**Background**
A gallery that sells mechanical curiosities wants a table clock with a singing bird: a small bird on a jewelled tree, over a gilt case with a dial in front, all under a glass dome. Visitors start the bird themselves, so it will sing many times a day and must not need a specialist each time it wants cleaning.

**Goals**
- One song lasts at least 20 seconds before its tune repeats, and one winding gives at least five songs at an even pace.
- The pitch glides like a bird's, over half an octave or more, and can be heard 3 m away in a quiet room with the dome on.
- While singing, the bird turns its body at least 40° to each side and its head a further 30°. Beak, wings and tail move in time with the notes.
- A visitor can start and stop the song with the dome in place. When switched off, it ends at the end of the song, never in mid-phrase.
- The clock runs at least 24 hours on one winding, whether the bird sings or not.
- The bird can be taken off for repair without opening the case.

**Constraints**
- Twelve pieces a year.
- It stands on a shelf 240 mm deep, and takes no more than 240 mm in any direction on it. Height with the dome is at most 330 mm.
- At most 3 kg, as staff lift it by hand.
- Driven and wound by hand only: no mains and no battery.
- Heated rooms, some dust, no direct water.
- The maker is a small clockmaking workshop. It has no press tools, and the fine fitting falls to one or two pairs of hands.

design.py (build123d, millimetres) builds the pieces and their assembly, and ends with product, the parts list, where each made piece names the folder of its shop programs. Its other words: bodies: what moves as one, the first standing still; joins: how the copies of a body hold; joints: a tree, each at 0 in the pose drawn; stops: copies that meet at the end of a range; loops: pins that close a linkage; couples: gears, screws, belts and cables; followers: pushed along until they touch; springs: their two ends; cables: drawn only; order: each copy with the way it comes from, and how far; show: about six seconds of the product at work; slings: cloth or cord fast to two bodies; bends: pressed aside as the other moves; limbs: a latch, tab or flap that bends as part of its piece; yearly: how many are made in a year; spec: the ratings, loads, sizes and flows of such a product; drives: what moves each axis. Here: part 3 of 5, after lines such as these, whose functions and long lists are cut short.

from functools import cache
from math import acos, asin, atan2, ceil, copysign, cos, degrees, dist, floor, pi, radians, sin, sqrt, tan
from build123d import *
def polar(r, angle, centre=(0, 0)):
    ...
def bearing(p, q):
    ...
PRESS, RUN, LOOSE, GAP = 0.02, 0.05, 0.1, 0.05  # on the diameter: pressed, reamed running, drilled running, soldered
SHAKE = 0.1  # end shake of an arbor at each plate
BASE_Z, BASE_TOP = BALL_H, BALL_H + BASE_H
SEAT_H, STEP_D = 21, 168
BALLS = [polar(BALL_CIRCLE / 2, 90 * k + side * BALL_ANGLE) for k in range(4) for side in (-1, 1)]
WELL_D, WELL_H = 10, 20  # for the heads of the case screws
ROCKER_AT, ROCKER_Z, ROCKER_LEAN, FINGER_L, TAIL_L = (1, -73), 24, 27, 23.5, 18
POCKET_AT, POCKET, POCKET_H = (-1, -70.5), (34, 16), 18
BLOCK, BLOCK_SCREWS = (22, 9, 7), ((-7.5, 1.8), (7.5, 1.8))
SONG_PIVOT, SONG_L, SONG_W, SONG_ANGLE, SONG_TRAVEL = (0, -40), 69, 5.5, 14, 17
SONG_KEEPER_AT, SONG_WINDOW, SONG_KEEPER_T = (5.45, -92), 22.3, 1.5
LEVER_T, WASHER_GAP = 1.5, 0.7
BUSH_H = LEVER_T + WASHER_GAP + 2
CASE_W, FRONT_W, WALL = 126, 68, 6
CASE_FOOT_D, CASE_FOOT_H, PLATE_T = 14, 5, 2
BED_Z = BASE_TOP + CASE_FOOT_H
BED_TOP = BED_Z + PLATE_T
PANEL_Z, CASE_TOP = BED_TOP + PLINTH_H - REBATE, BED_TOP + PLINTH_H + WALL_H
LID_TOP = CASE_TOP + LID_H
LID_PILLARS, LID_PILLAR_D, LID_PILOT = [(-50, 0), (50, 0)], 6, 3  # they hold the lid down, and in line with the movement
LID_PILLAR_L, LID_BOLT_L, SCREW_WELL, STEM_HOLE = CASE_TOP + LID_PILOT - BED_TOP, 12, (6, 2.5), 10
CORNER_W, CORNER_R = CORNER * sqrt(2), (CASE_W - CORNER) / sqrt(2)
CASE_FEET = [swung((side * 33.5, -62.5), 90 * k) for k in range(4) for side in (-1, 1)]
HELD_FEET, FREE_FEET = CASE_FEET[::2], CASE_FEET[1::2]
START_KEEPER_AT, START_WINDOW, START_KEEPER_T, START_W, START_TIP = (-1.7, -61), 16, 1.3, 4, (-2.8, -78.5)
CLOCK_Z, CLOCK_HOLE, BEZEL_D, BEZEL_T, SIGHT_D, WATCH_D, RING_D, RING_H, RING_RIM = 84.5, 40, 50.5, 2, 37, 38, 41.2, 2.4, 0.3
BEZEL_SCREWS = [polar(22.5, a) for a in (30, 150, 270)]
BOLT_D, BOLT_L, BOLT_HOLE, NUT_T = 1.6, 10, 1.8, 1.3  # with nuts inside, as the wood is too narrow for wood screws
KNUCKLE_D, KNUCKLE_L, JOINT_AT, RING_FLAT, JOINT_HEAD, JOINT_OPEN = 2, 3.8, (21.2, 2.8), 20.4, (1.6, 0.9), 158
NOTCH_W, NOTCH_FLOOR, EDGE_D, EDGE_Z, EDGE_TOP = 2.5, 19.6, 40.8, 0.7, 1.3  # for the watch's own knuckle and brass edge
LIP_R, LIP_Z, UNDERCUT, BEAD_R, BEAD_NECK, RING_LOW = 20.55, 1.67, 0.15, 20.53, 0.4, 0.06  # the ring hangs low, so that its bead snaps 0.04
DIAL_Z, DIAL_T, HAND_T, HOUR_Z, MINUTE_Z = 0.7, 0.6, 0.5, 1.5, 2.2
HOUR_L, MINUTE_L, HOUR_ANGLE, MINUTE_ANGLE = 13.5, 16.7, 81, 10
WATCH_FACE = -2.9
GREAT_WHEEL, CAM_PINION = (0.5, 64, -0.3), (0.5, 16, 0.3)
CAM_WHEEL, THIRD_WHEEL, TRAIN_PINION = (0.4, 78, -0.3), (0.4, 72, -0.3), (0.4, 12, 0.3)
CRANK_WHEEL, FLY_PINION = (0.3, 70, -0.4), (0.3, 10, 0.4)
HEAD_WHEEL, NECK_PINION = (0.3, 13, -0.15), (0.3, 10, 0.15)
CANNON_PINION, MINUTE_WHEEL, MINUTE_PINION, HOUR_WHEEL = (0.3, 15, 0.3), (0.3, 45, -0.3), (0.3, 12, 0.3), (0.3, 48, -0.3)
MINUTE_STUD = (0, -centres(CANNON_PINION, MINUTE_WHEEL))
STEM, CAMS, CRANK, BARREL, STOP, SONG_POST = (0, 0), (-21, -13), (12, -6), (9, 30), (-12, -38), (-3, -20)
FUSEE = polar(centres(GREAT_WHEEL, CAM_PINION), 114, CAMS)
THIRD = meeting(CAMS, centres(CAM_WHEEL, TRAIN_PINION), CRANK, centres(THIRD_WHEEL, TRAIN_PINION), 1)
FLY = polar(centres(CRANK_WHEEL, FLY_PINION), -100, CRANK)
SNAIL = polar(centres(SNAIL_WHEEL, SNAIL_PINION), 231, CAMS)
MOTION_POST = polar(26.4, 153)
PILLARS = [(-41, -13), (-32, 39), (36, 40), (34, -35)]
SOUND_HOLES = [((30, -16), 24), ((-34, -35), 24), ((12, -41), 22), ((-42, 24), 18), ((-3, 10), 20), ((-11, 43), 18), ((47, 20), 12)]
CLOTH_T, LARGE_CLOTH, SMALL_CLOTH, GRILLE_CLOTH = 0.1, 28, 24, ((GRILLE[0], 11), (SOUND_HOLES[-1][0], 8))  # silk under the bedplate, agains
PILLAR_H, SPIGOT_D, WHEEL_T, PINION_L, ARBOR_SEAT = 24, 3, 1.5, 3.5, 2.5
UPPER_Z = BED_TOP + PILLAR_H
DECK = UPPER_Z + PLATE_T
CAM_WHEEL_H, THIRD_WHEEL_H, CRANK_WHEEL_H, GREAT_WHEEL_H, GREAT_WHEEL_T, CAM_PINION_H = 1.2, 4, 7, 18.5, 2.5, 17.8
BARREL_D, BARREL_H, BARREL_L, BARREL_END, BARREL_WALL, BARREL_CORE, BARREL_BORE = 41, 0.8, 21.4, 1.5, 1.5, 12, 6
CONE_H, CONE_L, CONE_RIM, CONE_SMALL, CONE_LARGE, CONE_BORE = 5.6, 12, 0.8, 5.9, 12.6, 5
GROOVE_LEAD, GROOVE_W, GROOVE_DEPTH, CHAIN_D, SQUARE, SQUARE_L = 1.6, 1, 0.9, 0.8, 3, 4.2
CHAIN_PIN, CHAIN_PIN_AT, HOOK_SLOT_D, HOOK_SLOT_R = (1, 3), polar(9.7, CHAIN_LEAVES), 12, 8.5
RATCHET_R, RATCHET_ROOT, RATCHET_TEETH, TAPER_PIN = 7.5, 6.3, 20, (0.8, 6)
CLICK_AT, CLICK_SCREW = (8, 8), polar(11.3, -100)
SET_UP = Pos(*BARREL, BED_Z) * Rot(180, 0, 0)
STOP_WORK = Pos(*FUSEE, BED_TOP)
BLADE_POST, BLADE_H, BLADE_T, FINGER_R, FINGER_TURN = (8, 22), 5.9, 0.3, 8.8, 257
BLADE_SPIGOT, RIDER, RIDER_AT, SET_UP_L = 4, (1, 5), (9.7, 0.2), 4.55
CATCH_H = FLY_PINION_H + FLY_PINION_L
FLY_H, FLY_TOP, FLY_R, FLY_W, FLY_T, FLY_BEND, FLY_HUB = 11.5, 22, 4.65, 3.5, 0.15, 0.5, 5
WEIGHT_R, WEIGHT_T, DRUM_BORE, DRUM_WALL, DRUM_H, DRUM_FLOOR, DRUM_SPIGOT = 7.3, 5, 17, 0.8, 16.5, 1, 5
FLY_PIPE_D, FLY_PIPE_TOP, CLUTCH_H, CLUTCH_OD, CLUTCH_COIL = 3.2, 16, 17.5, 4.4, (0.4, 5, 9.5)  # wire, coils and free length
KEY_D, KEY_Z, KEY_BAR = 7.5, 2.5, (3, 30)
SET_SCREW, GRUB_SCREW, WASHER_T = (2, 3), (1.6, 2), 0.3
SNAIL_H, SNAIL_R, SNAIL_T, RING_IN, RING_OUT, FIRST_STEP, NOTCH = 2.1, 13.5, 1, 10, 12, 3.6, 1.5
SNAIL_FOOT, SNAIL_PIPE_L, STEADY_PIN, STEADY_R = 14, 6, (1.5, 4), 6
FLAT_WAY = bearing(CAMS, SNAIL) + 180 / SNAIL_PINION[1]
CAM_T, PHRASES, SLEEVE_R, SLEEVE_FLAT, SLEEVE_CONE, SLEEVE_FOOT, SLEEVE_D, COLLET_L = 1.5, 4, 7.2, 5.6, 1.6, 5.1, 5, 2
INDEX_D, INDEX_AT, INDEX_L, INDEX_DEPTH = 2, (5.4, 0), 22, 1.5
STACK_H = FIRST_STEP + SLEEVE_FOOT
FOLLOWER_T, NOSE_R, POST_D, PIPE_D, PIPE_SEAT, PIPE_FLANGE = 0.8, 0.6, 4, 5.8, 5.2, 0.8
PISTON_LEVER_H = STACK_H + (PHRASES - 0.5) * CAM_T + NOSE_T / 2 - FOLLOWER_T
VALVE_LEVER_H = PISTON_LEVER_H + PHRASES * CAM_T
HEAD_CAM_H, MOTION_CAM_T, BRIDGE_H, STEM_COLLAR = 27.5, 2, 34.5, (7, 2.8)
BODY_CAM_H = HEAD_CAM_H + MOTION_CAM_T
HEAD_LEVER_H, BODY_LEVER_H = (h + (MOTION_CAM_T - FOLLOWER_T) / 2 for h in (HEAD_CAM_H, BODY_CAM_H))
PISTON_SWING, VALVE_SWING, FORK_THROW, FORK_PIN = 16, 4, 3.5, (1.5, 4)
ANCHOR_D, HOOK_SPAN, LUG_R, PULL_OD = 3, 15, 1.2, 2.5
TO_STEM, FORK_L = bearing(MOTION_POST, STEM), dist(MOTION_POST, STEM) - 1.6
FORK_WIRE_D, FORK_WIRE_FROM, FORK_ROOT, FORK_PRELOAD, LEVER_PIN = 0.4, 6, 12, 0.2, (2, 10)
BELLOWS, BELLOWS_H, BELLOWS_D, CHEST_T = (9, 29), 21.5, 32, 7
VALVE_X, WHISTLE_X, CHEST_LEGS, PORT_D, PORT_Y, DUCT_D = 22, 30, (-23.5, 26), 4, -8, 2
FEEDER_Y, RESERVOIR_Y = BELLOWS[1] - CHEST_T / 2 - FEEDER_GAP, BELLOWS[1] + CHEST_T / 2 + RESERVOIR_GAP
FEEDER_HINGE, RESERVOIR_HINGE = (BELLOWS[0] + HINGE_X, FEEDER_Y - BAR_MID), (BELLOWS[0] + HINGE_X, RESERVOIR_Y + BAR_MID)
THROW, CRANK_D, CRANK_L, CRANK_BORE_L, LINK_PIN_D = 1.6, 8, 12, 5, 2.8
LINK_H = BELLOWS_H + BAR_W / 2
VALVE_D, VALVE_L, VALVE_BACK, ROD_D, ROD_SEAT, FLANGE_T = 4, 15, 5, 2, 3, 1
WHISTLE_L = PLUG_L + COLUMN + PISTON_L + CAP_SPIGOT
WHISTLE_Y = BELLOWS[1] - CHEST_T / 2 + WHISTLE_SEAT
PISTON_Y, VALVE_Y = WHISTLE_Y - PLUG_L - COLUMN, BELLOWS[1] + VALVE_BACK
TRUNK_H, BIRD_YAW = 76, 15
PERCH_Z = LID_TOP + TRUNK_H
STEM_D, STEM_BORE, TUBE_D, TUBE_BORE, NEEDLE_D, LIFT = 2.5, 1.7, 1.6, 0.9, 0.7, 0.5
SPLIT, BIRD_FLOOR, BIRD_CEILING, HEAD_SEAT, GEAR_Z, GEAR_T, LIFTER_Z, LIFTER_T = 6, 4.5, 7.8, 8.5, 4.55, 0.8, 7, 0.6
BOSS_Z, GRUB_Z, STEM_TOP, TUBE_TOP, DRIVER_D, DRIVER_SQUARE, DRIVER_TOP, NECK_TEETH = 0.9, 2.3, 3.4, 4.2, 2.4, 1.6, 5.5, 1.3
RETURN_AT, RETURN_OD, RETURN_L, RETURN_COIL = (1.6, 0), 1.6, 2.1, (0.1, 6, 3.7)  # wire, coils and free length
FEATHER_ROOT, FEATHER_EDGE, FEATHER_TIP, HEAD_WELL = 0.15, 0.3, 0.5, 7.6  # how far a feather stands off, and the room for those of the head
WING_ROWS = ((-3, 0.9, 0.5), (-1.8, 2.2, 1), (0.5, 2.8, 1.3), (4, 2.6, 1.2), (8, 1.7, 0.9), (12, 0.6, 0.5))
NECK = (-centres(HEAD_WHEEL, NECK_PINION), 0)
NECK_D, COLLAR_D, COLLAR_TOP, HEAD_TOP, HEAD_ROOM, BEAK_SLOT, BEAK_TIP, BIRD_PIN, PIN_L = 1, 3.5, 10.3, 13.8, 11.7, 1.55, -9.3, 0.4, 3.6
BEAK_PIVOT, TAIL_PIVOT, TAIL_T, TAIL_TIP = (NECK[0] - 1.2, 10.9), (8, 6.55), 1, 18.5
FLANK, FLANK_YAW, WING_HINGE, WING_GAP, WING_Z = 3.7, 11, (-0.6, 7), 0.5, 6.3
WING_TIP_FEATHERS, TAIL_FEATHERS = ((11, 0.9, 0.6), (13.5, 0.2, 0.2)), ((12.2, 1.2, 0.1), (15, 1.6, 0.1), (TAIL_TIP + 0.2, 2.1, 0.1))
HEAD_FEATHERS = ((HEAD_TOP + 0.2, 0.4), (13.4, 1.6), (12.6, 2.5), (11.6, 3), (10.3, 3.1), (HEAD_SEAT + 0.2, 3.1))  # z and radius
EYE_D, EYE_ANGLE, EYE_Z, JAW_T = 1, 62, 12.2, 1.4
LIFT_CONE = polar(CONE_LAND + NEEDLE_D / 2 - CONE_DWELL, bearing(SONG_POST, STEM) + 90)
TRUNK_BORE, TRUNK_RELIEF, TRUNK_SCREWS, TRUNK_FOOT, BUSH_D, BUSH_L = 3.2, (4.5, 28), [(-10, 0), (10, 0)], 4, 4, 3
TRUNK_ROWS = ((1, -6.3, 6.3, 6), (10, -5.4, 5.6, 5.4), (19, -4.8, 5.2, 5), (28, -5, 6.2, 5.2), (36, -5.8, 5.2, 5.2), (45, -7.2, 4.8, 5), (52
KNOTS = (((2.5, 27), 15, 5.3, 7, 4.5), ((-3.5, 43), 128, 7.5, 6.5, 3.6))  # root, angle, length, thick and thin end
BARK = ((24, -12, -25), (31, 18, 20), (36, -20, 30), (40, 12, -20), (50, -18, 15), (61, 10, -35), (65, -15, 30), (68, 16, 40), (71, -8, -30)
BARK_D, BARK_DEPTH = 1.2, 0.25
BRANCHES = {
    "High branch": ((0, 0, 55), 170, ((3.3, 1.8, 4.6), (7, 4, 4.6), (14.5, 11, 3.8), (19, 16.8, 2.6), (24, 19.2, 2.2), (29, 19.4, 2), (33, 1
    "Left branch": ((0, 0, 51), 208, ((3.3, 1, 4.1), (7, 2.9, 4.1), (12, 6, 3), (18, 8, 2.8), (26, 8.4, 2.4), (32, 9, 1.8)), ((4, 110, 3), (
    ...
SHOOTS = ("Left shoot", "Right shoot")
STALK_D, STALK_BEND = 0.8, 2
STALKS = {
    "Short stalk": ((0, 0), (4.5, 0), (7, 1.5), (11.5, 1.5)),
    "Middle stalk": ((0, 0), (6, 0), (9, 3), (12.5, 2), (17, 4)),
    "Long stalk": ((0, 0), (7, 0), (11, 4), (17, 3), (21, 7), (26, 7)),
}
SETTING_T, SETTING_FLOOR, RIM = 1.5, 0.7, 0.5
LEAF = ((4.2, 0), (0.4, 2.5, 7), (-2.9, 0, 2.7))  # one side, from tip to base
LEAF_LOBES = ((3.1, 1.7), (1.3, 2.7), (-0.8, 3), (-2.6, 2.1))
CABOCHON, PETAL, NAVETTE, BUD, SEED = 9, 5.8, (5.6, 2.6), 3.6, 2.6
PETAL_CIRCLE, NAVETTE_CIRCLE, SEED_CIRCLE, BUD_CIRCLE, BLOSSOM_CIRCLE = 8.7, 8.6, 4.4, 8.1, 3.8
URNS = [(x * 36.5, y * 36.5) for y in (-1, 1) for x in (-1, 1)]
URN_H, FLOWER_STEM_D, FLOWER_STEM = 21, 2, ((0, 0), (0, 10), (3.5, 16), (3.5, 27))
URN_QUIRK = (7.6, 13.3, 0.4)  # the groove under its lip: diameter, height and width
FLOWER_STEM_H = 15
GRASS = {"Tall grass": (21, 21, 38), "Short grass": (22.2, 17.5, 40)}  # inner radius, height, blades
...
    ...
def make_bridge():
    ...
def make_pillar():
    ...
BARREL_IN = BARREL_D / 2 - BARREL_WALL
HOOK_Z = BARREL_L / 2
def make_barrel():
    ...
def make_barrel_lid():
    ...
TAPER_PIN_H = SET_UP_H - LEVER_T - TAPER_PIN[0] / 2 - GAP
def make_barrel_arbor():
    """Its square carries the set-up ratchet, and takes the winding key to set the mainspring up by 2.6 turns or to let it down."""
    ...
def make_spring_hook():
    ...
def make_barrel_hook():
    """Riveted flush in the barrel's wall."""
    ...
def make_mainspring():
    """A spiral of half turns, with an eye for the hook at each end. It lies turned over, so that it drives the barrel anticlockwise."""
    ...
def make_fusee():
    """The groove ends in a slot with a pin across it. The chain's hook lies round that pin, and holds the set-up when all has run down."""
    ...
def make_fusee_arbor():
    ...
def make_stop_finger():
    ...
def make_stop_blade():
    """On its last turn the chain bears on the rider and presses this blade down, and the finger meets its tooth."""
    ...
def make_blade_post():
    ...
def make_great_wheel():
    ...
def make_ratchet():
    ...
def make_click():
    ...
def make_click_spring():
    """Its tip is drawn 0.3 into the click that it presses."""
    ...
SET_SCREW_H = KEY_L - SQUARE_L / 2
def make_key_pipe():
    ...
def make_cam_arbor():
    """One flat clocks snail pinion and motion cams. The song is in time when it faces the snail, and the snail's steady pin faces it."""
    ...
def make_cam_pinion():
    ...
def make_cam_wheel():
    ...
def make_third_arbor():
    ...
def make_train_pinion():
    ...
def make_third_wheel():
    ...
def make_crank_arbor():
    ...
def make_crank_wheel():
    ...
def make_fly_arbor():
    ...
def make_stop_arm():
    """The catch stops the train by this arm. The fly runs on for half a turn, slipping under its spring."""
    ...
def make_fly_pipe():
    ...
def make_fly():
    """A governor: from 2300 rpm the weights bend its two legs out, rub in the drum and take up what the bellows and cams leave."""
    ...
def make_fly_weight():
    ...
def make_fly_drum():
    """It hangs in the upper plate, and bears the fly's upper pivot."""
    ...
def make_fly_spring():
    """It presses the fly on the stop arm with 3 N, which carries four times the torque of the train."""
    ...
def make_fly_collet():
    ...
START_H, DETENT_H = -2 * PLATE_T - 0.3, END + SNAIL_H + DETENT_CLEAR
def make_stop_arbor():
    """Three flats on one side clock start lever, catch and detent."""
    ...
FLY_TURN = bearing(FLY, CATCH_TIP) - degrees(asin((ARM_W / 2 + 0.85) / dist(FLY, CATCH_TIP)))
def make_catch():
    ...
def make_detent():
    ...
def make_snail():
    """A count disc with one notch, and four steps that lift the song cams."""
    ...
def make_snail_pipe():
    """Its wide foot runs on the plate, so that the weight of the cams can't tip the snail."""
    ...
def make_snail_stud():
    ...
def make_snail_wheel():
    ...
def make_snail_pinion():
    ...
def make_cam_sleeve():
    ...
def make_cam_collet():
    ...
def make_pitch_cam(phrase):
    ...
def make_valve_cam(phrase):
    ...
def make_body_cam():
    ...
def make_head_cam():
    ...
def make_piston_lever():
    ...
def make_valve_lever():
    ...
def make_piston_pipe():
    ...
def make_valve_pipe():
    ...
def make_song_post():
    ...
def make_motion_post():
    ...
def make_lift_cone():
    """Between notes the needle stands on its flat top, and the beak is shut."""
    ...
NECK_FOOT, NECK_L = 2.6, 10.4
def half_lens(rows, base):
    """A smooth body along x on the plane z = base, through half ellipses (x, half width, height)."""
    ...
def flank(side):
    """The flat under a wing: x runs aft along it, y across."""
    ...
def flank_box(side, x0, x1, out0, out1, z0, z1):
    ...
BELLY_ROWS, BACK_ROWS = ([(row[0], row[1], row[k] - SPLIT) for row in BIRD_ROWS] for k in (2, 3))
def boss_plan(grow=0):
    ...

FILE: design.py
def head_room():
    """Where the head turns, and the beak with it."""
    return Pos(0, 0, HEAD_SEAT) * flat(5, [discs((NECK, HEAD_WELL)), outline([NECK, polar(6, 100, NECK), (-10, 6), (-10, -6), polar(6, -100, NECK)])])


def make_back():
    with BuildPart() as back:
        add(half_lens(BACK_ROWS, SPLIT))
        for side in (-1, 1):
            add(flank_box(side, -6, 14, 0, 3, 0, 12), mode=Mode.SUBTRACT)
            add(flank_box(side, -1.9, 1.9, -3, 1, 0, BIRD_CEILING), mode=Mode.SUBTRACT)
        extrude(arm((NECK, COLLAR_D / 2 + 0.15), ((1.6, 0), 1.8)), BIRD_CEILING, mode=Mode.SUBTRACT)
        with BuildSketch():
            with Locations((TAIL_PIVOT[0], 0)):
                Rectangle(1.7, 8)
                Rectangle(14, 1.6)
        extrude(amount=LIFTER_Z + 0.45, mode=Mode.SUBTRACT)
        add(rod((*NECK, 0), (0, 0, 1), 12, COLLAR_D + 0.2), mode=Mode.SUBTRACT)
        add(rod((*RETURN_AT, 0), (0, 0, 1), LIFTER_Z + LIFTER_T + RETURN_L, RETURN_OD + 0.2), mode=Mode.SUBTRACT)
        add(head_room(), mode=Mode.SUBTRACT)
    return back.part


def make_head():
    """Turned about the neck, which is its z axis."""
    low = HEAD_SEAT + 0.1
    with BuildPart() as head:
        add(turned([(0, low), (2.9, low), (3.1, HEAD_TOP - 3.1, 11), (0, HEAD_TOP, 3.1)]))
        add([rod((0, 0, low), (0, 0, 1), HEAD_ROOM - low, COLLAR_D + 0.5), rod((0, 0, low), (0, 0, 1), NECK_FOOT + NECK_L - low, NECK_D + GAP)], mode=Mode.SUBTRACT)
        extrude(Pos(0, 0, low) * arm(((-1.9, 0), BEAK_SLOT / 2), ((-5, 0), BEAK_SLOT / 2)), 12.3 - low, mode=Mode.SUBTRACT)
        add(rod((BEAK_PIVOT[0] - NECK[0], -4, BEAK_PIVOT[1]), (0, 1, 0), 8, BIRD_PIN + GAP), mode=Mode.SUBTRACT)
        add([drilled((*polar(2.2, 180 + s * EYE_ANGLE), EYE_Z), (*polar(1, 180 + s * EYE_ANGLE), 0), 2, EYE_D + GAP) for s in (-1, 1)], mode=Mode.SUBTRACT)
    return head.part


def make_eye():
    with BuildPart() as eye:
        Sphere(EYE_D / 2)
    return eye.part


def make_upper_beak():
    return flat(BEAK_SLOT - GAP, [outline([(BEAK_TIP, 11.3), (-5.6, 11.4), (-5.6, 12.3), (-6.4, 12.3), (BEAK_TIP, 11.55, 12)])])


BEAK_HOLE = ((BEAK_PIVOT[0], BEAK_PIVOT[1] + RUN / 2), BIRD_PIN + RUN)


def make_lower_beak():
    """Its weight levers the eye up against the pin, so it is shut with that play taken up."""
    x, z = BEAK_PIVOT
    jaw = outline([(BEAK_TIP + 0.3, 10.95), (x - 1.8, COLLAR_TOP), (x, COLLAR_TOP), (x, z + 0.45), (BEAK_TIP + 0.3, 11.25)])
    return flat(JAW_T, [jaw, discs((BEAK_PIVOT, 2 * (z - COLLAR_TOP)))], [BEAK_HOLE])


def make_beak_pin():
    return tube(BIRD_PIN, 0, 5.4)


def make_hinge_pin():
    return tube(BIRD_PIN, 0, PIN_L)


def make_neck():
    return tube(NECK_D, 0, NECK_L)


def make_neck_pinion():
    return geared(shaft(0, (1.9, LIFTER_Z - LIFT - 0.1 - GEAR_Z), bore=NECK_D + GAP), NECK_PINION, 0, NECK_TEETH, NECK_D + GAP)


def make_head_wheel():
    return square_holed(flat(GEAR_T, [teeth(HEAD_WHEEL)]), DRIVER_SQUARE + GAP)


def make_lifter():
    """On the needle. As it sinks, the lower beak drops with its collar, and it presses the inner ends of wings and tail down."""
    with BuildPart() as lifter:
        add(flat(LIFTER_T, [discs((NECK, COLLAR_D)), arm((NECK, 1.2), (RETURN_AT, 1.2))], [(STEM, NEEDLE_D + GAP)]))
        extrude(discs((NECK, COLLAR_D)), COLLAR_TOP - LIFTER_Z)
        add(rod((*NECK, 0), (0, 0, 1), 5, NECK_D + LOOSE), mode=Mode.SUBTRACT)
    return lifter.part


def make_wing():
    """Wings and tail are of aluminium, to follow the quickest notes."""
    with BuildPart() as wing:
        add(half_lens(WING_ROWS, 0))
        add(rod((0, 0, 0), (0, 0, 1), 0.7, 1.5), mode=Mode.SUBTRACT)
    return wing.part


def make_wing_lever():
    """Drawn as (outward, z) from the flank: a tang for the wing, the eye, and a finger under the lifter."""
    finger = outline([(-2.95, 6.15), (WING_GAP, 6.15), (WING_GAP, WING_Z - 0.5), (WING_GAP + 0.6, WING_Z - 0.5), (WING_GAP + 0.6, WING_Z + 0.5), (WING_GAP, WING_Z + 0.5), (WING_GAP, 7), (-1, 7), (-1.3, 6.65), (-2.95, 6.65)])
    return flat(1, [finger, discs((WING_HINGE, 1.3), ((-2.9, LIFTER_Z - 0.35), 0.7))], [(WING_HINGE, BIRD_PIN + LOOSE)])


def make_tail():
    half = [(2.3, 0.65), (11.8, 0.65), (12.4, 1.3), (TAIL_TIP - 0.8, 2.2), (TAIL_TIP, 1.3), (TAIL_TIP - 0.6, 0.4)]
    with BuildPart() as tail:
        extrude(outline([*half, *((x, -y) for x, y in half[::-1])]), TAIL_T)
        add(rod((TAIL_PIVOT[0], -1, TAIL_PIVOT[1] - LIFTER_Z + TAIL_T), (0, 1, 0), 2, BIRD_PIN + LOOSE), mode=Mode.SUBTRACT)
    return tail.part


def feathered(rows, base, count, arc=180):
    """Rows of feathers along x, round half ellipses (x, half width, height). Each row ends over the roots of the next, and breaks joint with it."""
    def section(x, half, height, edge, crest, marks):
        on = lambda a, out: (x, (half + out) * cos(radians(a)), base + (height + copysign(out, height)) * sin(radians(a)))
        crest = min(crest, edge + radians(marks[1]) * (half + edge) / 4)
        vanes = [Edge.make_three_point_arc(on(a, edge), on((a + b) / 2, crest), on(b, edge)) for a, b in zip(marks, marks[1:])]
        return Wire(vanes if arc == 360 else [*vanes, Edge.make_line(on(arc, edge), on(0, edge))])

    with BuildPart() as coat:
        for k, (root, tip) in enumerate(zip(rows, rows[1:])):
            marks = [arc * i / (count + k % 2) for i in range(count + k % 2 + 1)]
            add(Solid.make_loft([section(*root, FEATHER_ROOT, FEATHER_ROOT, marks), section(*tip, FEATHER_EDGE, FEATHER_TIP, marks)], ruled=True))
    return coat.part


def over_the_tip(rows):
    """The rows of a body, with the first drawn out over its blunt end."""
    x, half, height = rows[0]
    return [(x - 0.35, 0.6 * half, 0.6 * height), *rows[1:]]


def body_feathers(rows, room):
    """They are trimmed clear of the wings, and of this room."""
    with BuildPart() as feathers:
        add(feathered(over_the_tip(rows), SPLIT, 9))
        add(half_lens(rows, SPLIT), mode=Mode.SUBTRACT)
        add([flank_box(side, WING_ROWS[0][0] - 1, 14, -0.4, 3, 0, 12) for side in (-1, 1)], mode=Mode.SUBTRACT)
        add(room, mode=Mode.SUBTRACT)
    return feathers.part


def make_breast_feathers():
    return body_feathers(BELLY_ROWS, flat(SPLIT, [boss_plan(0.1), arm((STEM, 1), ((0, 5), 1))]))


def make_back_feathers():
    return body_feathers(BACK_ROWS, head_room())


def make_head_feathers():
    """A hood with openings for beak and eyes."""
    with BuildPart() as hood:
        add(Rot(0, 90, 0) * feathered([(-z, r, r) for z, r in HEAD_FEATHERS], 0, 12, 360))
        add(turned([(0, HEAD_SEAT), (3.1, HEAD_SEAT), (3.1, HEAD_TOP - 3.1), (0, HEAD_TOP, 3.1)]), mode=Mode.SUBTRACT)
        extrude(arm(((-1.9, 0), BEAK_SLOT / 2 + 0.1), ((-5, 0), BEAK_SLOT / 2 + 0.1)), 12.4, mode=Mode.SUBTRACT)
        add([rod((0, 0, EYE_Z), (*polar(1, 180 + s * EYE_ANGLE), 0), 5, EYE_D + 0.3) for s in (-1, 1)], mode=Mode.SUBTRACT)
    return hood.part


def make_wing_feathers():
    with BuildPart() as feathers:
        add(feathered([*over_the_tip(WING_ROWS)[:-1], *WING_TIP_FEATHERS], 0, 5))
        add(half_lens(WING_ROWS, 0), mode=Mode.SUBTRACT)
    return feathers.part


def make_tail_feathers():
    return feathered(TAIL_FEATHERS, 0, 4)


# ======== Tree and urns; z = 0 is the top of the lid


def cone_in_plane(root, angle, length, thick, thin):
    x, z = polar(1, angle)
    return Solid.make_cone(thick / 2, thin / 2, length, Plane(origin=(root[0], 0, root[1]), x_dir=(0, 1, 0), z_dir=(x, 0, z)))


def branch_place(name):
    root, yaw, _, _ = BRANCHES[name]
    return Pos(*root) * Rot(0, 0, yaw)


def branch_root(name):
    """The axis of a branch's straight peg, from its inner end outward."""
    (x0, z0, _), (x1, z1, _) = BRANCHES[name][2][:2]
    return Axis((x0, 0, z0), (x1 - x0, 0, z1 - z0)).located(branch_place(name))


def stalk_place(sprig):
    """Where a stalk starts, heading along its x."""
    host, station, _, (yaw, pitch, roll) = sprig[:4]
    heading = Rot(0, 0, yaw) * Rot(0, -pitch, 0) * Rot(roll, 0, 0)
    if host == "Trunk":
        return Pos(0, 0, station) * heading * Pos(2.8, 0, 0)
    rows = BRANCHES[host][2]
    x, z, _ = ((a + b) / 2 for a, b in zip(rows[floor(station)], rows[ceil(station)]))
    return Pos((branch_place(host) * Pos(x, 0, z)).position) * heading * Pos(-0.2, 0, 0)


def on_stalk(stalk, twist, swing, setting="Leaf setting"):
    """A setting, with its back on the last straight of its stalk."""
    before, tip = STALKS[stalk][-2:]
    return Pos(*tip) * Rot(0, 0, bearing(before, tip)) * Rot(twist, 0, 0) * Pos(0, 0, STALK_D / 2) * Rot(0, 0, swing) * Pos(1.5 if setting == "Leaf setting" else 0, 0, 0)

def holes_in(host):
    """The holes of trunk or branch in its own coordinates, as (axis from the bottom outward, diameter)."""
    own = Pos() if host == "Trunk" else branch_place(host).inverse()
    holes = [((own * stalk_place(s)).x_axis, STALK_D + GAP) for s in SPRIGS if s[0] == host]
    if host == "Trunk":
        holes += [(branch_root(n), rows[0][2] + LOOSE) for n, (_, _, rows, _) in BRANCHES.items() if n not in SHOOTS]
    if host == "Front branch":
        (x0, z0, _), (x1, z1, d) = BRANCHES[host][2][-2:]
        way = Vector(x1 - x0, 0, z1 - z0).normalized()
        holes.append((Axis(Vector(x1, 0, z1) - way * 3, way), d - 1.2))
    return holes


def bark_cut(stock, z, way, slant):
    """A gouge across the trunk, which runs out at both ends."""
    ray = Axis((0, 0, z), (*polar(1, way), 0))
    point, normal = max(stock.find_intersection_points(ray), key=lambda hit: hit[0].dot(ray.direction))
    along = normal.cross(Vector(0, 0, 1)).normalized().rotate(Axis((0, 0, 0), normal), slant)
    return rod(point + normal * (BARK_D / 2 - BARK_DEPTH) - along * 4, along, 8, BARK_D)


@cache
def trunk_casting():
    with BuildPart() as trunk:
        for z, left, right, half in TRUNK_ROWS:
            ring = [((left + right) / 2 + (right - left) / 2 * cos(radians(a)), half * sin(radians(a))) for a in range(90, 450, 45)]
            with BuildSketch(Plane.XY.offset(z)):
                with BuildLine():
                    Spline(*ring, periodic=True)
                make_face()
        loft()
        extrude(arm((TRUNK_SCREWS[0], 3.6), (STEM, 7), (TRUNK_SCREWS[1], 3.6)), TRUNK_FOOT)
        add([bark_cut(trunk.part, z, side + turn, slant) for z, turn, slant in BARK for side in (-90, 90)], mode=Mode.SUBTRACT)
        add([cone_in_plane(*knot) for knot in KNOTS])
    return trunk.part


def make_trunk():
    with BuildPart() as trunk:
        add(trunk_casting())
        add([rod((0, 0, -1), (0, 0, 1), TRUNK_H + 2, TRUNK_BORE), drilled((0, 0, TRUNK_RELIEF[1]), (0, 0, -1), TRUNK_RELIEF[1] + 1, TRUNK_RELIEF[0]), drilled((0, 0, TRUNK_H - BUSH_L), (0, 0, 1), BUSH_L + 1, BUSH_D)], mode=Mode.SUBTRACT)
        with Locations(*((*p, TRUNK_FOOT) for p in TRUNK_SCREWS)):
            Hole(1.5, TRUNK_FOOT)
        for axis, d in holes_in("Trunk"):
            add(drilled(axis.position, axis.direction, 7, d), mode=Mode.SUBTRACT)
    return trunk.part


def make_trunk_bush():
    return shaft(-BUSH_L, (BUSH_D - GAP, 0), (5.6, 0.4), bore=STEM_D + LOOSE)


@cache
def branch_casting(name):
    _, _, rows, twigs = BRANCHES[name]
    points = [Vector(x, 0, z) for x, z, _ in rows]
    peg = points[1] - points[0]
    curve = Edge.make_spline(points[1:], [peg, points[-1] - points[-2]])
    path = Wire([Edge.make_line(*points[:2]), curve])
    marks = [0, *((peg.length + curve.length * curve.param_at_point(p)) / path.length for p in points[1:-1]), 1]
    count = round(path.length / 2.2)
    with BuildPart() as branch:
        for k in range(count + 1):
            u = k / count
            i = min(sum(m <= u for m in marks), len(rows) - 1)
            d = rows[i - 1][2] + (rows[i][2] - rows[i - 1][2]) * (u - marks[i - 1]) / (marks[i] - marks[i - 1])
            with BuildSketch(Plane(origin=path @ u, x_dir=(0, 1, 0), z_dir=path % u)):
                Circle(d / 2)
        loft()
        for row, angle, length in twigs:
            add(cone_in_plane(rows[row][:2], angle, length, 1.6, 1.2))
    return branch.part


def make_branch(name):
    with BuildPart() as branch:
        add(branch_casting(name))
        for axis, d in holes_in(name):
            add(rod(axis.position, axis.direction, 4, d), mode=Mode.SUBTRACT)
    return branch.part


def make_stalk(name):
    return bent_wire([(*p, 0) for p in STALKS[name]], STALK_D, STALK_BEND)


def leaf_plan(grow=0):
    tip, (*shoulder, r1), (*base, r2) = LEAF
    with BuildSketch() as sketch:
        add(outline([(*tip, r1), (*shoulder, r1), (*base, r2), (shoulder[0], -shoulder[1], r2)]))
        offset(amount=0.55 + grow)
    return sketch.sketch


def navette_plan(grow=0):
    half, wide = NAVETTE[0] / 2, NAVETTE[1] / 2
    r = ((half - 0.3) ** 2 + (wide - 0.55) ** 2) / (2 * (wide - 0.55))
    with BuildSketch() as sketch:
        add(outline([(half - 0.5, 0, r), (0.5 - half, 0, r)]))
        offset(amount=0.55 + grow)
    return sketch.sketch


# The stones of each setting: kind and place
SEATS = {
    "Flower setting": [("cabochon", Pos()), *(("petal", Rot(0, 0, 72 * k) * Pos(PETAL_CIRCLE, 0)) for k in range(5)), *(("navette", Rot(0, 0, 72 * k + 36) * Pos(NAVETTE_CIRCLE, 0)) for k in range(5))],
    "Cluster setting": [("heart", Pos()), *(("seed", Rot(0, 0, 45 * k) * Pos(SEED_CIRCLE, 0)) for k in range(8)), *(("bud", Rot(0, 0, 45 * k + 22.5) * Pos(BUD_CIRCLE, 0)) for k in range(8))],
    "Blossom setting": [("heart", Pos()), *(("seed", Rot(0, 0, 72 * k) * Pos(BLOSSOM_CIRCLE, 0)) for k in range(5))],
    "Bud setting": [("bud", Pos())],
    "Leaf setting": [("leaf", Pos())],
}
ROUND_STONES = {"cabochon": CABOCHON, "petal": PETAL, "heart": BUD, "bud": BUD, "seed": SEED}


def seat_plan(kind, grow):
    return navette_plan(grow) if kind == "navette" else discs(((0, 0), ROUND_STONES[kind] + 2 * grow))


def make_setting(name):
    """Cups side by side on one back. Their rims are plain, as no cutter is fine enough to bead them"""
    with BuildPart() as setting:
        with BuildSketch() as plan:
            for kind, place in SEATS[name]:
                add(place * seat_plan(kind, RIM + GAP))
            if len(SEATS[name]) > 1:
                Circle({"Flower setting": 9.9, "Cluster setting": 7.4, "Blossom setting": 3.6}[name])
        extrude(Face(plan.sketch.face().outer_wire()), SETTING_T)
        for kind, place in SEATS[name]:
            extrude(Pos(0, 0, SETTING_FLOOR) * place * seat_plan(kind, GAP), SETTING_T, mode=Mode.SUBTRACT)
    return setting.part


def make_leaf_setting():
    with BuildPart() as setting:
        add(flat(SETTING_T, [leaf_plan(RIM), arm(((3, 0), 1.6), ((5.7, 0), 0.3)), discs(*(((x, s * y), 1.8) for x, y in LEAF_LOBES for s in (-1, 1)))]))
        extrude(Pos(0, 0, SETTING_FLOOR) * leaf_plan(GAP), SETTING_T, mode=Mode.SUBTRACT)
    return setting.part


@cache
def make_stone(kind):
    """Pressed glass on foil: a cabochon, a faceted round, a navette or a veined leaf."""
    girdle = SETTING_T - SETTING_FLOOR
    if kind in ("cabochon", "heart"):
        r = ROUND_STONES[kind] / 2
        return turned([(0, 0), (r, 0), (r, girdle), (0, girdle + 0.7 * r, 1.07 * r)])
    with BuildPart() as stone:
        if kind in ROUND_STONES:
            r = ROUND_STONES[kind] / 2
            extrude(seat_plan(kind, 0), girdle)
            with BuildSketch(Plane.XY.offset(girdle)):
                RegularPolygon(r - 0.05, 8)
            extrude(amount=0.35 * r, taper=48)
        else:
            extrude(leaf_plan() if kind == "leaf" else navette_plan(), 3)
            r = 14 if kind == "leaf" else 6
            with Locations((0.5 * (kind == "leaf"), 0, girdle + 0.9 - r)):
                Sphere(r, rotation=(90, 0, 90), mode=Mode.INTERSECT)
            if kind == "leaf":
                veins = [arm(((-3, 0), 0.15), ((4, 0), 0.1)), *(arm(((x, 0), 0.12), ((x + 1.8, s * 2.1), 0.1)) for x in (-2.2, -0.4, 1.2) for s in (-1, 1))]
                add(Pos(0, 0, girdle + 0.3) * flat(2, veins), mode=Mode.SUBTRACT)
    return stone.part


def make_urn():
    foot = [(0, 0), (5.8, 0), (5.8, 1.4), (5, 2.2, 0.9), (3.6, 2.5), (3.6, 4.1, -0.85), (3.9, 4.4), (3.9, 5.2)]
    d, low, width = URN_QUIRK
    bowl = [(6.75, 10.6, 6.6), (4.2, low, 2.7), (d / 2, low), (d / 2, low + width), (4.2, low + width), (4.2, 14.4), (2.9, 14.6), (1.7, URN_H), (0, URN_H)]
    with BuildPart() as urn:
        add(turned(foot + bowl))
        add([rod((0, 0, 0), (0, 0, 1), 6, 3), rod((0, 0, FLOWER_STEM_H), (0, 0, 1), URN_H, FLOWER_STEM_D + GAP)], mode=Mode.SUBTRACT)
    return urn.part


FLOWER_STEM_PATH, FLOWER_STEM_BEND = [(0, -y, z) for y, z in FLOWER_STEM], 4


def make_flower_stem():
    return bent_wire(FLOWER_STEM_PATH, FLOWER_STEM_D, FLOWER_STEM_BEND)


def blade_plan(name, k):
    """One blade of grass, from its middle."""
    radius, height, count = GRASS[name]
    more, lean = BLADE_STEPS[k % len(BLADE_STEPS)]
    half, top = pi * radius / count - 0.25, height + more
    return outline([(-half, 0), (half, 0), (half, GRASS_ROOT), (lean + 0.25, top, 30), (lean - 0.25, top), (-half, GRASS_ROOT, 30)])


def make_grass(name):
    radius, height, count = GRASS[name]
    with BuildPart() as grass:
        add(tube(2 * radius + 3, 2 * radius - 3, GRASS_ROOT - 1))
        extrude([Rot(0, 0, 360 * k / count) * (Plane.YZ.offset(radius - 0.6) * blade_plan(name, k)) for k in range(count)], 1.6)
        add(tube(2 * (radius + GRASS_T), 2 * radius, height + 2), mode=Mode.INTERSECT)
    return grass.part


def fringe_section():
    """The spun dish, as (radius, z)."""
    r, t, lean = 1.5, FRINGE_T, radians(FRINGE_FLARE)
    centre = (FRINGE_R - 0.5, r + t)
    inner, outer = (polar(s, -FRINGE_FLARE, centre) for s in (r, r + t))
    rise = (FRINGE_H - inner[1]) / cos(lean)
    lip = lambda p: polar(rise, 90 - FRINGE_FLARE, p)
    return [(FRINGE_HOLE / 2, 0), (centre[0], 0), (*outer, r + t), lip(outer), lip(inner), inner, (centre[0], t, -r), (FRINGE_HOLE / 2, t)]


FRINGE_SLIT, FRINGE_SLIT_Z, FRINGE_VEE_Z = 1, 2.6, 4.7


def make_grass_fringe():
    w, top = FRINGE_SLIT / 2, FRINGE_H + 1
    half = [(w, FRINGE_SLIT_Z), (w, FRINGE_VEE_Z + w / tan(radians(30))), ((top - FRINGE_VEE_Z) * tan(radians(30)), top)]
    notch = outline([*half, *((-x, z) for x, z in half[::-1])])
    with BuildPart() as fringe:
        add(turned(fringe_section()))
        for start in (0, 1):
            add([Solid.extrude(Rot(0, 0, 360 * k / FRINGE_BLADES) * (Plane.YZ.offset(FRINGE_R - 1) * notch), (*polar(7, 360 * k / FRINGE_BLADES), 0)) for k in range(start, FRINGE_BLADES, 2)], mode=Mode.SUBTRACT)
    return fringe.part


# ======== Standard parts


@cache
def make_pan_screw(d, length):
    """ISO 7045"""
    head, high = {2: (2, 1.6), 3: (2.8, 2.4)}[d]
    with BuildPart() as screw:
        add(turned([(0, -length), (0.38 * d, -length), (d / 2, 0.12 * d - length), (d / 2, 0), (head, 0), (head, 0.45 * high), (0.6 * head, high), (0, high)]))
        with BuildSketch(Plane.XY.offset(high)):
            Rectangle(head, 0.4)
            Rectangle(0.4, head)
        extrude(amount=-high / 2, mode=Mode.SUBTRACT)
    return screw.part


@cache
def make_wood_screw(d, length):
    """Countersunk and slotted"""
    with BuildPart() as screw:
        add(turned([(0, -length), (0.05 * d, -length), (d / 2, 1.2 * d - length), (d / 2, -d / 2), (d, 0), (0, 0)]))
        Box(2 * d + 1, d / 5, d / 2.5, mode=Mode.SUBTRACT)
    return screw.part


def make_sunk_screw(d, length):
    """ISO 2009"""
    r, head = d / 2, {1.6: 1.5, 3: 2.8}[d]
    with BuildPart() as screw:
        add(turned([(0, -length), (r - 0.2, -length), (r, 0.2 - length), (r, r - head), (head, 0), (0, 0)]))
        Box(3 * d, d / 4, d / 2, mode=Mode.SUBTRACT)
    return screw.part


def make_link_screw():
    """DIN 923, M2 with a shoulder of 1.6, which stands on z = 0"""
    with BuildPart() as screw:
        add(shaft(-3.1, (2, 0), (LINK_PIN_D, 1.6), (4.5, 2.8)))
        with Locations((0, 0, 2.8)):
            Box(5, 0.5, 1.2, mode=Mode.SUBTRACT)
    return screw.part


def make_bezel_nut():
    """ISO 4032, M1.6"""
    with BuildPart() as nut:
        with BuildSketch():
            RegularPolygon(BOLT_D, 6, major_radius=False)
            Circle(BOLT_D / 2, mode=Mode.SUBTRACT)
        extrude(amount=NUT_T)
        add(turned([(0, 0), (BOLT_D, 0), (1.9, 0.2), (1.9, NUT_T - 0.2), (BOLT_D, NUT_T), (0, NUT_T)]), mode=Mode.INTERSECT)
    return nut.part


@cache
def make_set_screw(d, length):
    """ISO 4026"""
    with BuildPart() as screw:
        add(turned([(0, -length), (0.375 * d, -length), (d / 2, d / 8 - length), (d / 2, 0), (0, 0)]))
        with BuildSketch():
            RegularPolygon({1.6: 0.35, 2: 0.45}[d], 6, major_radius=False)
        extrude(amount=-0.4 * length, mode=Mode.SUBTRACT)
    return screw.part


def make_washer():
    """ISO 7089, M2"""
    return tube(5, 2.2, WASHER_T)


def make_taper_pin():
    """A clockmaker's pin, 1 in 50, about its middle"""
    d, length = TAPER_PIN
    return turned([(0, -length / 2), (d / 2 - length / 200, -length / 2), (d / 2 + length / 200, length / 2), (0, length / 2)])


def make_dowel(d, length):
    """ISO 2338"""
    return shaft(0, (d, length))


def make_wave_washer():
    """DIN 137, M4"""
    return tube(9, 4.3, 0.5)


# ======== Where the pieces stand


def at(p, z, turn=0):
    return Pos(*p, z) * Rot(0, 0, turn)


def tooth_to(p, q, z):
    """A gear at p with a tooth toward q."""
    return at(p, z, bearing(p, q))


def gap_to(p, q, z, gear):
    return at(p, z, bearing(p, q) + 180 / gear[1])


def facing(x, y, z, way=-1):
    """A piece whose z points to the front (-1) or the back (1)."""
    return Plane(origin=(x, y, z), x_dir=(1, 0, 0), z_dir=(0, way, 0)).location


UPSIDE_DOWN = Rot(180, 0, 0)
ROCKER = facing(ROCKER_AT[0], ROCKER_AT[1] + LEVER_T / 2, ROCKER_Z)
ROCKER_BLOCK = at((ROCKER_AT[0], BLOCK_Y), BASE_Z + POCKET_H) * Rot(0, 180, 0)
CLOCK = facing(0, -CASE_W / 2, CLOCK_Z)
RING = CLOCK * Pos(0, -RING_LOW, BEZEL_T)
JOINT = CLOCK * Pos(0, *JOINT_AT) * Rot(0, 90, 0)
GREAT = tooth_to(FUSEE, CAMS, BED_TOP + GREAT_WHEEL_H)
KEY = tooth_to(FUSEE, CAMS, KEY_Z)
CLICK_WORKS = [GREAT * Pos(0, 0, GREAT_WHEEL_T), SET_UP]
DRUM = at(BARREL, BED_TOP + BARREL_H)
GOVERNOR = at(FLY, BED_TOP + FLY_H, FLY_TURN)
WIND_Z = DECK + BELLOWS_H
CHEST, FEEDER, RESERVOIR = facing(*BELLOWS, WIND_Z), facing(BELLOWS[0], FEEDER_Y, WIND_Z), facing(BELLOWS[0], RESERVOIR_Y, WIND_Z, 1)
WHISTLE = facing(BELLOWS[0] + WHISTLE_X, WHISTLE_Y, WIND_Z)
VALVE = facing(BELLOWS[0] + VALVE_X, VALVE_Y, WIND_Z)
PISTON_COIL, VALVE_COIL = WHISTLE * Pos(0, 0, WHISTLE_L + FLANGE_T), CHEST * Pos(VALVE_X, 0, CHEST_T / 2)
FORKS = [at(MOTION_POST, DECK + h) for h in (HEAD_LEVER_H, BODY_LEVER_H)]
FORK_WIRE = Rot(0, 0, TO_STEM) * Pos(FORK_WIRE_FROM, (FORK_PIN[0] + FORK_WIRE_D) / 2 - FORK_PRELOAD, FOLLOWER_T + FORK_WIRE_D / 2) * Rot(0, 90, 0)
BIRD = at(STEM, PERCH_Z, BIRD_YAW)
TREE = at(STEM, LID_TOP)
SIDES = (-1, 1)
WINGS = [BIRD * flank(s) * facing(0, s * WING_GAP, WING_Z, s) for s in SIDES]
NEEDLE_COIL = BIRD * at(RETURN_AT, LIFTER_Z + LIFTER_T)
COLLARS = [at(STEM, DECK + BRIDGE_H + PLATE_T), at(CAMS, DECK + BODY_CAM_H + MOTION_CAM_T, FLAT_WAY)]
WASHERS = [at(SNAIL, DECK + SNAIL_PIPE_L + SHAKE), at(STOP, BED_TOP + DETENT_H + SNAIL_T), at(STOP, BED_TOP + START_H) * UPSIDE_DOWN]


def bearing_on(place, z, r, screw):
    """A set screw along the x of this place, with its tip at r from the axis."""
    return place * Pos(r + screw[1], 0, z) * Rot(0, 90, 0)


def pull(anchor, lug, h):
    """A return spring, from its anchor toward its lug."""
    way = bearing(anchor, lug)
    return Plane(origin=(*polar(ANCHOR_D / 2, way, anchor), DECK + h), z_dir=(*polar(1, way), 0)).location


def flower_stem_place(k):
    return TREE * at(URNS[k], FLOWER_STEM_H, FLOWERS[k][2])


def flower_place(k):
    x, z = FLOWERS[k][1]
    return flower_stem_place(k) * facing(x, -FLOWER_STEM[-1][0] - FLOWER_STEM_D / 2, z - FLOWER_STEM_H)


def foliage():
    """The copies of stalks, settings and stones by piece, and for each sprig and flower the names of its own."""
    places, sprigs, flowers = {}, [], []

    def copy(piece, place):
        places.setdefault(piece, []).append(place)
        return f"{piece}-{len(places[piece])}"

    def jewelled(setting, place, colours):
        colours = iter(colours)
        glass = {"cabochon": "Ruby", "navette": "Sage", "heart": "Rose", "seed": "Pale", "bud": "Pale"}
        stones = [copy(f"{glass.get(kind) or next(colours)} {kind}", place * Pos(0, 0, SETTING_FLOOR) * seat) for kind, seat in SEATS[setting]]
        return {"setting": copy(setting, place), "stones": stones, "face": place.z_axis.direction}

    for row in SPRIGS:
        host, _, stalk, _, setting, twist, swing, colour = row
        root = TREE * stalk_place(row)
        sprigs.append({"on": f"{host}-1", "stalk": copy(stalk, root), "way": root.x_axis.direction, **jewelled(setting, root * on_stalk(stalk, twist, swing, setting), [colour])})
    for k, (setting, _, _, turn, colours) in enumerate(FLOWERS):
        flowers.append({"leaves": [], **jewelled(setting, flower_place(k) * Rot(0, 0, turn), colours)})
    for k, root, heading, swing, colour in FLOWER_LEAVES:
        start = flower_place(k) * at(root, -STALK_D / 2, heading)
        flowers[k]["leaves"].append({"stalk": copy("Short stalk", start), **jewelled("Leaf setting", start * on_stalk("Short stalk", 0, swing), [colour])})
    return places, sprigs, flowers


FOLIAGE, TREE_SPRIGS, URN_FLOWERS = foliage()


def copies(places, piece):
    return [place * piece for place in places]


def stones(name):
    return copies(FOLIAGE[name], make_stone(name.split()[1]))


def knuckle_places():
    """Left to right: the outer two are the flange's, the inner two the ring's, and between these lies the watch's own."""
    starts = [NOTCH_W / 2 + k * (KNUCKLE_L + GAP) for k in (0, 1)]
    return [JOINT * Pos(0, 0, z) for z in (*(-s - KNUCKLE_L for s in starts[::-1]), *starts)]


def panel_places(turns, radius):
    return [Rot(0, 0, turn) * Pos(0, -radius, PANEL_Z) for turn in turns]


if __name__ == "__main__":
    assembly = Compound(children=[
        at(STEM, BASE_Z) * make_base(),  # Base-1
        at(STEM, BASE_Z + SEAT_H) * make_dome(),  # Dome-1
        *copies([at(p, 0) for p in BALLS], make_ball_foot()),  # Ball foot
        at(SONG_PIVOT, BASE_Z - LEVER_T, SONG_ANGLE) * make_song_lever(),  # Song lever-1
        at(SONG_PIVOT, BASE_Z) * UPSIDE_DOWN * make_lever_bush(),  # Lever bush-1
        at(SONG_PIVOT, BASE_Z - LEVER_T - 0.5) * make_wave_washer(),  # Wave washer-1
        at(SONG_KEEPER_AT, BASE_Z) * UPSIDE_DOWN * make_song_keeper(),  # Song keeper-1
        ROCKER * Rot(0, 0, ROCKER_LEAN) * make_rocker(),  # Rocker-1
        ROCKER_BLOCK * make_rocker_block(),  # Rocker block-1
        *copies([ROCKER * Pos(0, 0, -SHAKE / 2), *(w * Pos(*CLICK_AT) for w in CLICK_WORKS)], make_stud()),  # Stud
        *copies([at(p, BASE_Z - SONG_KEEPER_T) * UPSIDE_DOWN for p in song_keeper_screws()], make_wood_screw(2, 8)),  # Keeper screw
        *copies([ROCKER_BLOCK * Pos(*p, BLOCK[2]) for p in BLOCK_SCREWS], make_wood_screw(2, 14)),  # Block screw
        *copies([*(at(p, BASE_TOP) * UPSIDE_DOWN for p in FREE_FEET), at(SONG_PIVOT, BASE_Z - BUSH_H) * UPSIDE_DOWN], make_wood_screw(2.5, 14)),  # Wood screw
        *copies([at(p, BASE_Z + WELL_H) * UPSIDE_DOWN for p in HELD_FEET], make_wood_screw(2.5, 25)),  # Case screw
        *copies([at(p, BASE_TOP) for p in CASE_FEET], make_case_foot()),  # Case foot
        at(STEM, BED_TOP) * make_plinth(),  # Plinth-1
        *copies(panel_places([0], CASE_W / 2), make_front_panel()),  # Front panel
        *copies(panel_places([90, 180, 270], CASE_W / 2), make_side_panel()),  # Side panel
        *copies(panel_places([45, 135, 225, 315], CORNER_R), make_corner_panel()),  # Corner panel
        at(STEM, CASE_TOP) * make_lid(),  # Lid-1
        *copies([at(p, BED_TOP) for p in LID_PILLARS], make_lid_pillar()),  # Lid pillar
        *copies([at(p, BED_Z) * UPSIDE_DOWN for p in LID_PILLARS], make_pan_screw(3, 6)),  # Pillar screw
        *copies([at(p, LID_TOP - 0.2) for p in LID_PILLARS], make_sunk_screw(3, LID_BOLT_L)),  # Lid bolt
        CLOCK * make_bezel(),  # Bezel-1
        *copies([CLOCK * at(p, BEZEL_T - 0.1, 40) for p in BEZEL_SCREWS], make_sunk_screw(BOLT_D, BOLT_L)),  # Bezel screw
        *copies([CLOCK * at(p, -WALL - NUT_T) for p in BEZEL_SCREWS], make_bezel_nut()),  # Bezel nut
        RING * make_bezel_ring(),  # Bezel ring-1
        RING * Pos(0, 0, 0.3) * make_thumb_piece(),  # Thumb piece-1
        RING * Pos(0, 0, 1.2) * make_crystal(),  # Crystal-1
        *copies(knuckle_places(), make_knuckle()),  # Knuckle
        JOINT * make_joint_pin(),  # Joint pin-1
        CLOCK * Pos(0, 0, DIAL_Z) * make_dial(),  # Dial-1
        CLOCK * at(STEM, HOUR_Z, -HOUR_ANGLE) * make_hour_hand(),  # Hour hand-1
        CLOCK * at(STEM, MINUTE_Z, -MINUTE_ANGLE) * make_minute_hand(),  # Minute hand-1
        CLOCK * at(STEM, MINUTE_Z + HAND_T) * make_hand_collet(),  # Hand collet-1
        CLOCK * make_watch_movement(),  # Watch movement-1
        CLOCK * make_watch_bolt(),  # Watch bolt-1
        CLOCK * make_centre_arbor(),  # Centre arbor-1
        CLOCK * gap_to(STEM, MINUTE_STUD, WATCH_FACE + GAP, CANNON_PINION) * make_cannon_pinion(),  # Cannon pinion-1
        CLOCK * gap_to(MINUTE_STUD, STEM, WATCH_FACE + GAP, MINUTE_PINION) * make_minute_pinion(),  # Minute pinion-1
        CLOCK * tooth_to(MINUTE_STUD, STEM, WATCH_FACE + GAP + 0.2) * make_minute_wheel(),  # Minute wheel-1
        CLOCK * tooth_to(STEM, MINUTE_STUD, HOUR_WHEEL_Z) * make_hour_wheel(),  # Hour wheel-1
        at(STEM, BED_Z) * make_bedplate(),  # Bedplate-1
        *copies([at(p, BED_Z - CLOTH_T) for p, _ in SOUND_HOLES[:3]], make_large_cloth()),  # Large cloth
        *copies([at(p, BED_Z - CLOTH_T) for p, _ in SOUND_HOLES[3:6]], make_small_cloth()),  # Small cloth
        at(STEM, BED_Z - CLOTH_T) * make_grille_cloth(),  # Grille cloth-1
        *copies([at(p, BED_TOP) for p in PILLARS], make_pillar()),  # Pillar
        at(STEM, UPPER_Z) * make_upper_plate(),  # Upper plate-1
        at(STEM, DECK + BRIDGE_H) * make_bridge(),  # Bridge-1
        *copies([
            *(at(p, DECK) for p in PILLARS),
            *(at(p, DECK + BRIDGE_H + PLATE_T) for p in (SONG_POST, MOTION_POST)),
            *(at(p, DECK + LINK_H + SHAKE) for p in (FEEDER_HINGE, RESERVOIR_HINGE)),
            STOP_WORK * Pos(*BLADE_POST, BLADE_H + BLADE_T),
            *(at(p, BED_Z - START_KEEPER_T) * UPSIDE_DOWN for p in start_keeper_screws()),
            *(place * Pos(0, 0, WASHER_T) for place in WASHERS),
        ], make_pan_screw(2, 4)),  # Plate screw
        *copies(WASHERS, make_washer()),  # Washer
        *copies([w * Pos(*CLICK_SCREW, 1) for w in CLICK_WORKS], make_pan_screw(2, 3)),  # Short screw
        *copies([at(p, UPPER_Z) * UPSIDE_DOWN for p in CHEST_SCREWS], make_pan_screw(2, 6)),  # Chest screw
        DRUM * make_barrel(),  # Barrel-1
        DRUM * Pos(0, 0, BARREL_L - BARREL_END) * make_barrel_lid(),  # Barrel lid-1
        at(BARREL, BED_TOP) * make_barrel_arbor(),  # Barrel arbor-1
        DRUM * Pos(0, 0, HOOK_Z) * UPSIDE_DOWN * make_mainspring(),  # Mainspring-1
        DRUM * Pos(BARREL_CORE / 2, 0, HOOK_Z) * Rot(0, 90, 0) * make_spring_hook(),  # Spring hook-1
        DRUM * Pos(BARREL_IN, 0, HOOK_Z) * Rot(0, -90, 0) * make_barrel_hook(),  # Barrel hook-1
        at(BARREL, BED_TOP + TAPER_PIN_H) * Rot(0, 90, 0) * make_taper_pin(),  # Taper pin-1
        GREAT * Pos(0, 0, -GREAT_WHEEL_H) * make_fusee_arbor(),  # Fusee arbor-1
        at(FUSEE, BED_TOP + CONE_H) * make_fusee(),  # Fusee-1
        at(FUSEE, BED_TOP + CONE_H + CONE_L + CONE_RIM - CHAIN_PIN[1]) * Pos(*CHAIN_PIN_AT) * make_dowel(*CHAIN_PIN),  # Chain pin-1
        STOP_WORK * at(STEM, CONE_H - 1.5, FINGER_TURN) * make_stop_finger(),  # Stop finger-1
        STOP_WORK * Pos(0, 0, BLADE_H) * make_stop_blade(),  # Stop blade-1
        STOP_WORK * facing(*RIDER_AT, BLADE_H + BLADE_T + RIDER[0] / 2) * make_dowel(*RIDER),  # Rider-1
        STOP_WORK * Pos(*BLADE_POST) * make_blade_post(),  # Blade post-1
        GREAT * make_great_wheel(),  # Great wheel-1
        *copies([w * Pos(0, 0, GAP) for w in CLICK_WORKS], make_ratchet()),  # Ratchet
        *copies([w * Pos(0, 0, GAP) for w in CLICK_WORKS], make_click()),  # Click
        *copies(CLICK_WORKS, make_click_spring()),  # Click spring
        KEY * make_key_pipe(),  # Key pipe-1

        KEY * Pos(0, 0, 3.5) * Rot(0, 90, 0) * Pos(0, 0, -KEY_BAR[1] / 2) * make_dowel(*KEY_BAR),  # Key bar-1
        *copies([
            bearing_on(KEY * Rot(0, 0, 180), SET_SCREW_H, (SQUARE - LOOSE) / 2, SET_SCREW),
            bearing_on(at(CRANK, DECK + LINK_H - CRANK_L), CRANK_BORE_L / 2, (2.5 - RUN) / 2, SET_SCREW),
        ], make_set_screw(*SET_SCREW)),  # Set screw
        at(CAMS, BED_TOP, FLAT_WAY) * make_cam_arbor(),  # Cam arbor-1
        gap_to(CAMS, FUSEE, BED_TOP + CAM_PINION_H, CAM_PINION) * make_cam_pinion(),  # Cam pinion-1
        tooth_to(CAMS, THIRD, BED_TOP + CAM_WHEEL_H) * make_cam_wheel(),  # Cam wheel-1
        at(THIRD, BED_TOP) * make_third_arbor(),  # Third arbor-1
        tooth_to(THIRD, CRANK, BED_TOP + THIRD_WHEEL_H) * make_third_wheel(),  # Third wheel-1
        *copies([gap_to(p, q, BED_TOP + h - PINION_L, TRAIN_PINION) for p, q, h in ((THIRD, CAMS, THIRD_WHEEL_H), (CRANK, THIRD, CRANK_WHEEL_H))], make_train_pinion()),  # Train pinion
        at(CRANK, BED_TOP) * make_crank_arbor(),  # Crank arbor-1
        tooth_to(CRANK, FLY, BED_TOP + CRANK_WHEEL_H) * make_crank_wheel(),  # Crank wheel-1
        gap_to(FLY, CRANK, BED_TOP, FLY_PINION) * make_fly_arbor(),  # Fly arbor-1
        at(FLY, BED_TOP + CATCH_H, FLY_TURN) * make_stop_arm(),  # Stop arm-1
        GOVERNOR * make_fly_pipe(),  # Fly pipe-1
        GOVERNOR * make_fly(),  # Fly-1
        *copies([GOVERNOR * at(STEM, FLY_TOP - WEIGHT_T - FLY_H, turn) for turn in (0, 180)], make_fly_weight()),  # Fly weight
        GOVERNOR * Pos(0, 0, FLY_T) * make_fly_spring(),  # Fly spring-1
        at(FLY, BED_TOP + CLUTCH_H) * make_fly_collet(),  # Fly collet-1
        at(FLY, BED_TOP) * make_fly_drum(),  # Fly drum-1
        at(STOP, BED_TOP) * make_stop_arbor(),  # Stop arbor-1
        at(STOP, BED_TOP + CATCH_H) * make_catch(),  # Catch-1
        at(STOP, BED_TOP + DETENT_H) * make_detent(),  # Detent-1
        at(STOP, BED_TOP + START_H) * make_start_lever(),  # Start lever-1
        at(START_KEEPER_AT, BED_Z) * UPSIDE_DOWN * make_start_keeper(),  # Start keeper-1
        at(SNAIL, DECK) * make_snail(),  # Snail-1
        at(SNAIL, DECK) * make_snail_pipe(),  # Snail pipe-1
        at(SNAIL, DECK) * make_snail_stud(),  # Snail stud-1
        tooth_to(SNAIL, CAMS, DECK + SNAIL_H - WHEEL_T) * make_snail_wheel(),  # Snail wheel-1
        tooth_to(SNAIL, CAMS, DECK + SNAIL_H - WHEEL_T) * Pos(STEADY_R, 0) * make_dowel(*STEADY_PIN),  # Steady pin-1
        at(CAMS, DECK + SHAKE, FLAT_WAY) * make_snail_pinion(),  # Snail pinion-1
        at(CAMS, DECK + FIRST_STEP) * make_cam_sleeve(),  # Cam sleeve-1
        at(CAMS, DECK + STACK_H + 3 * CAM_T) * make_pitch_cam(0),  # Pitch cam A-1
        at(CAMS, DECK + STACK_H + 2 * CAM_T) * make_pitch_cam(1),  # Pitch cam B-1
        at(CAMS, DECK + STACK_H + 1 * CAM_T) * make_pitch_cam(2),  # Pitch cam C-1
        at(CAMS, DECK + STACK_H) * make_pitch_cam(3),  # Pitch cam D-1
        at(CAMS, DECK + STACK_H + 7 * CAM_T) * make_valve_cam(0),  # Valve cam A-1
        at(CAMS, DECK + STACK_H + 6 * CAM_T) * make_valve_cam(1),  # Valve cam B-1
        at(CAMS, DECK + STACK_H + 5 * CAM_T) * make_valve_cam(2),  # Valve cam C-1
        at(CAMS, DECK + STACK_H + 4 * CAM_T) * make_valve_cam(3),  # Valve cam D-1
        at(CAMS, DECK + STACK_H + 8 * CAM_T) * make_cam_collet(),  # Cam collet-1
        at(CAMS, DECK + STACK_H - INDEX_DEPTH) * Pos(*INDEX_AT) * make_dowel(INDEX_D, INDEX_L),  # Index pin-1
        at(CAMS, DECK + HEAD_CAM_H) * make_head_cam(),  # Head cam-1
        at(CAMS, DECK + BODY_CAM_H) * make_body_cam(),  # Body cam-1
        at(SONG_POST, DECK) * make_song_post(),  # Song post-1
        at(MOTION_POST, DECK) * make_motion_post(),  # Motion post-1
        at(SONG_POST, DECK + PISTON_LEVER_H) * make_piston_lever(),  # Piston lever-1
        at(SONG_POST, DECK + PISTON_LEVER_H) * make_piston_pipe(),  # Piston pipe-1
        at(SONG_POST, DECK + VALVE_LEVER_H) * make_valve_lever(),  # Valve lever-1
        at(SONG_POST, DECK + VALVE_LEVER_H) * make_valve_pipe(),  # Valve pipe-1
        at(LIFT_CONE, DECK + VALVE_LEVER_H + FOLLOWER_T) * make_lift_cone(),  # Lift cone-1
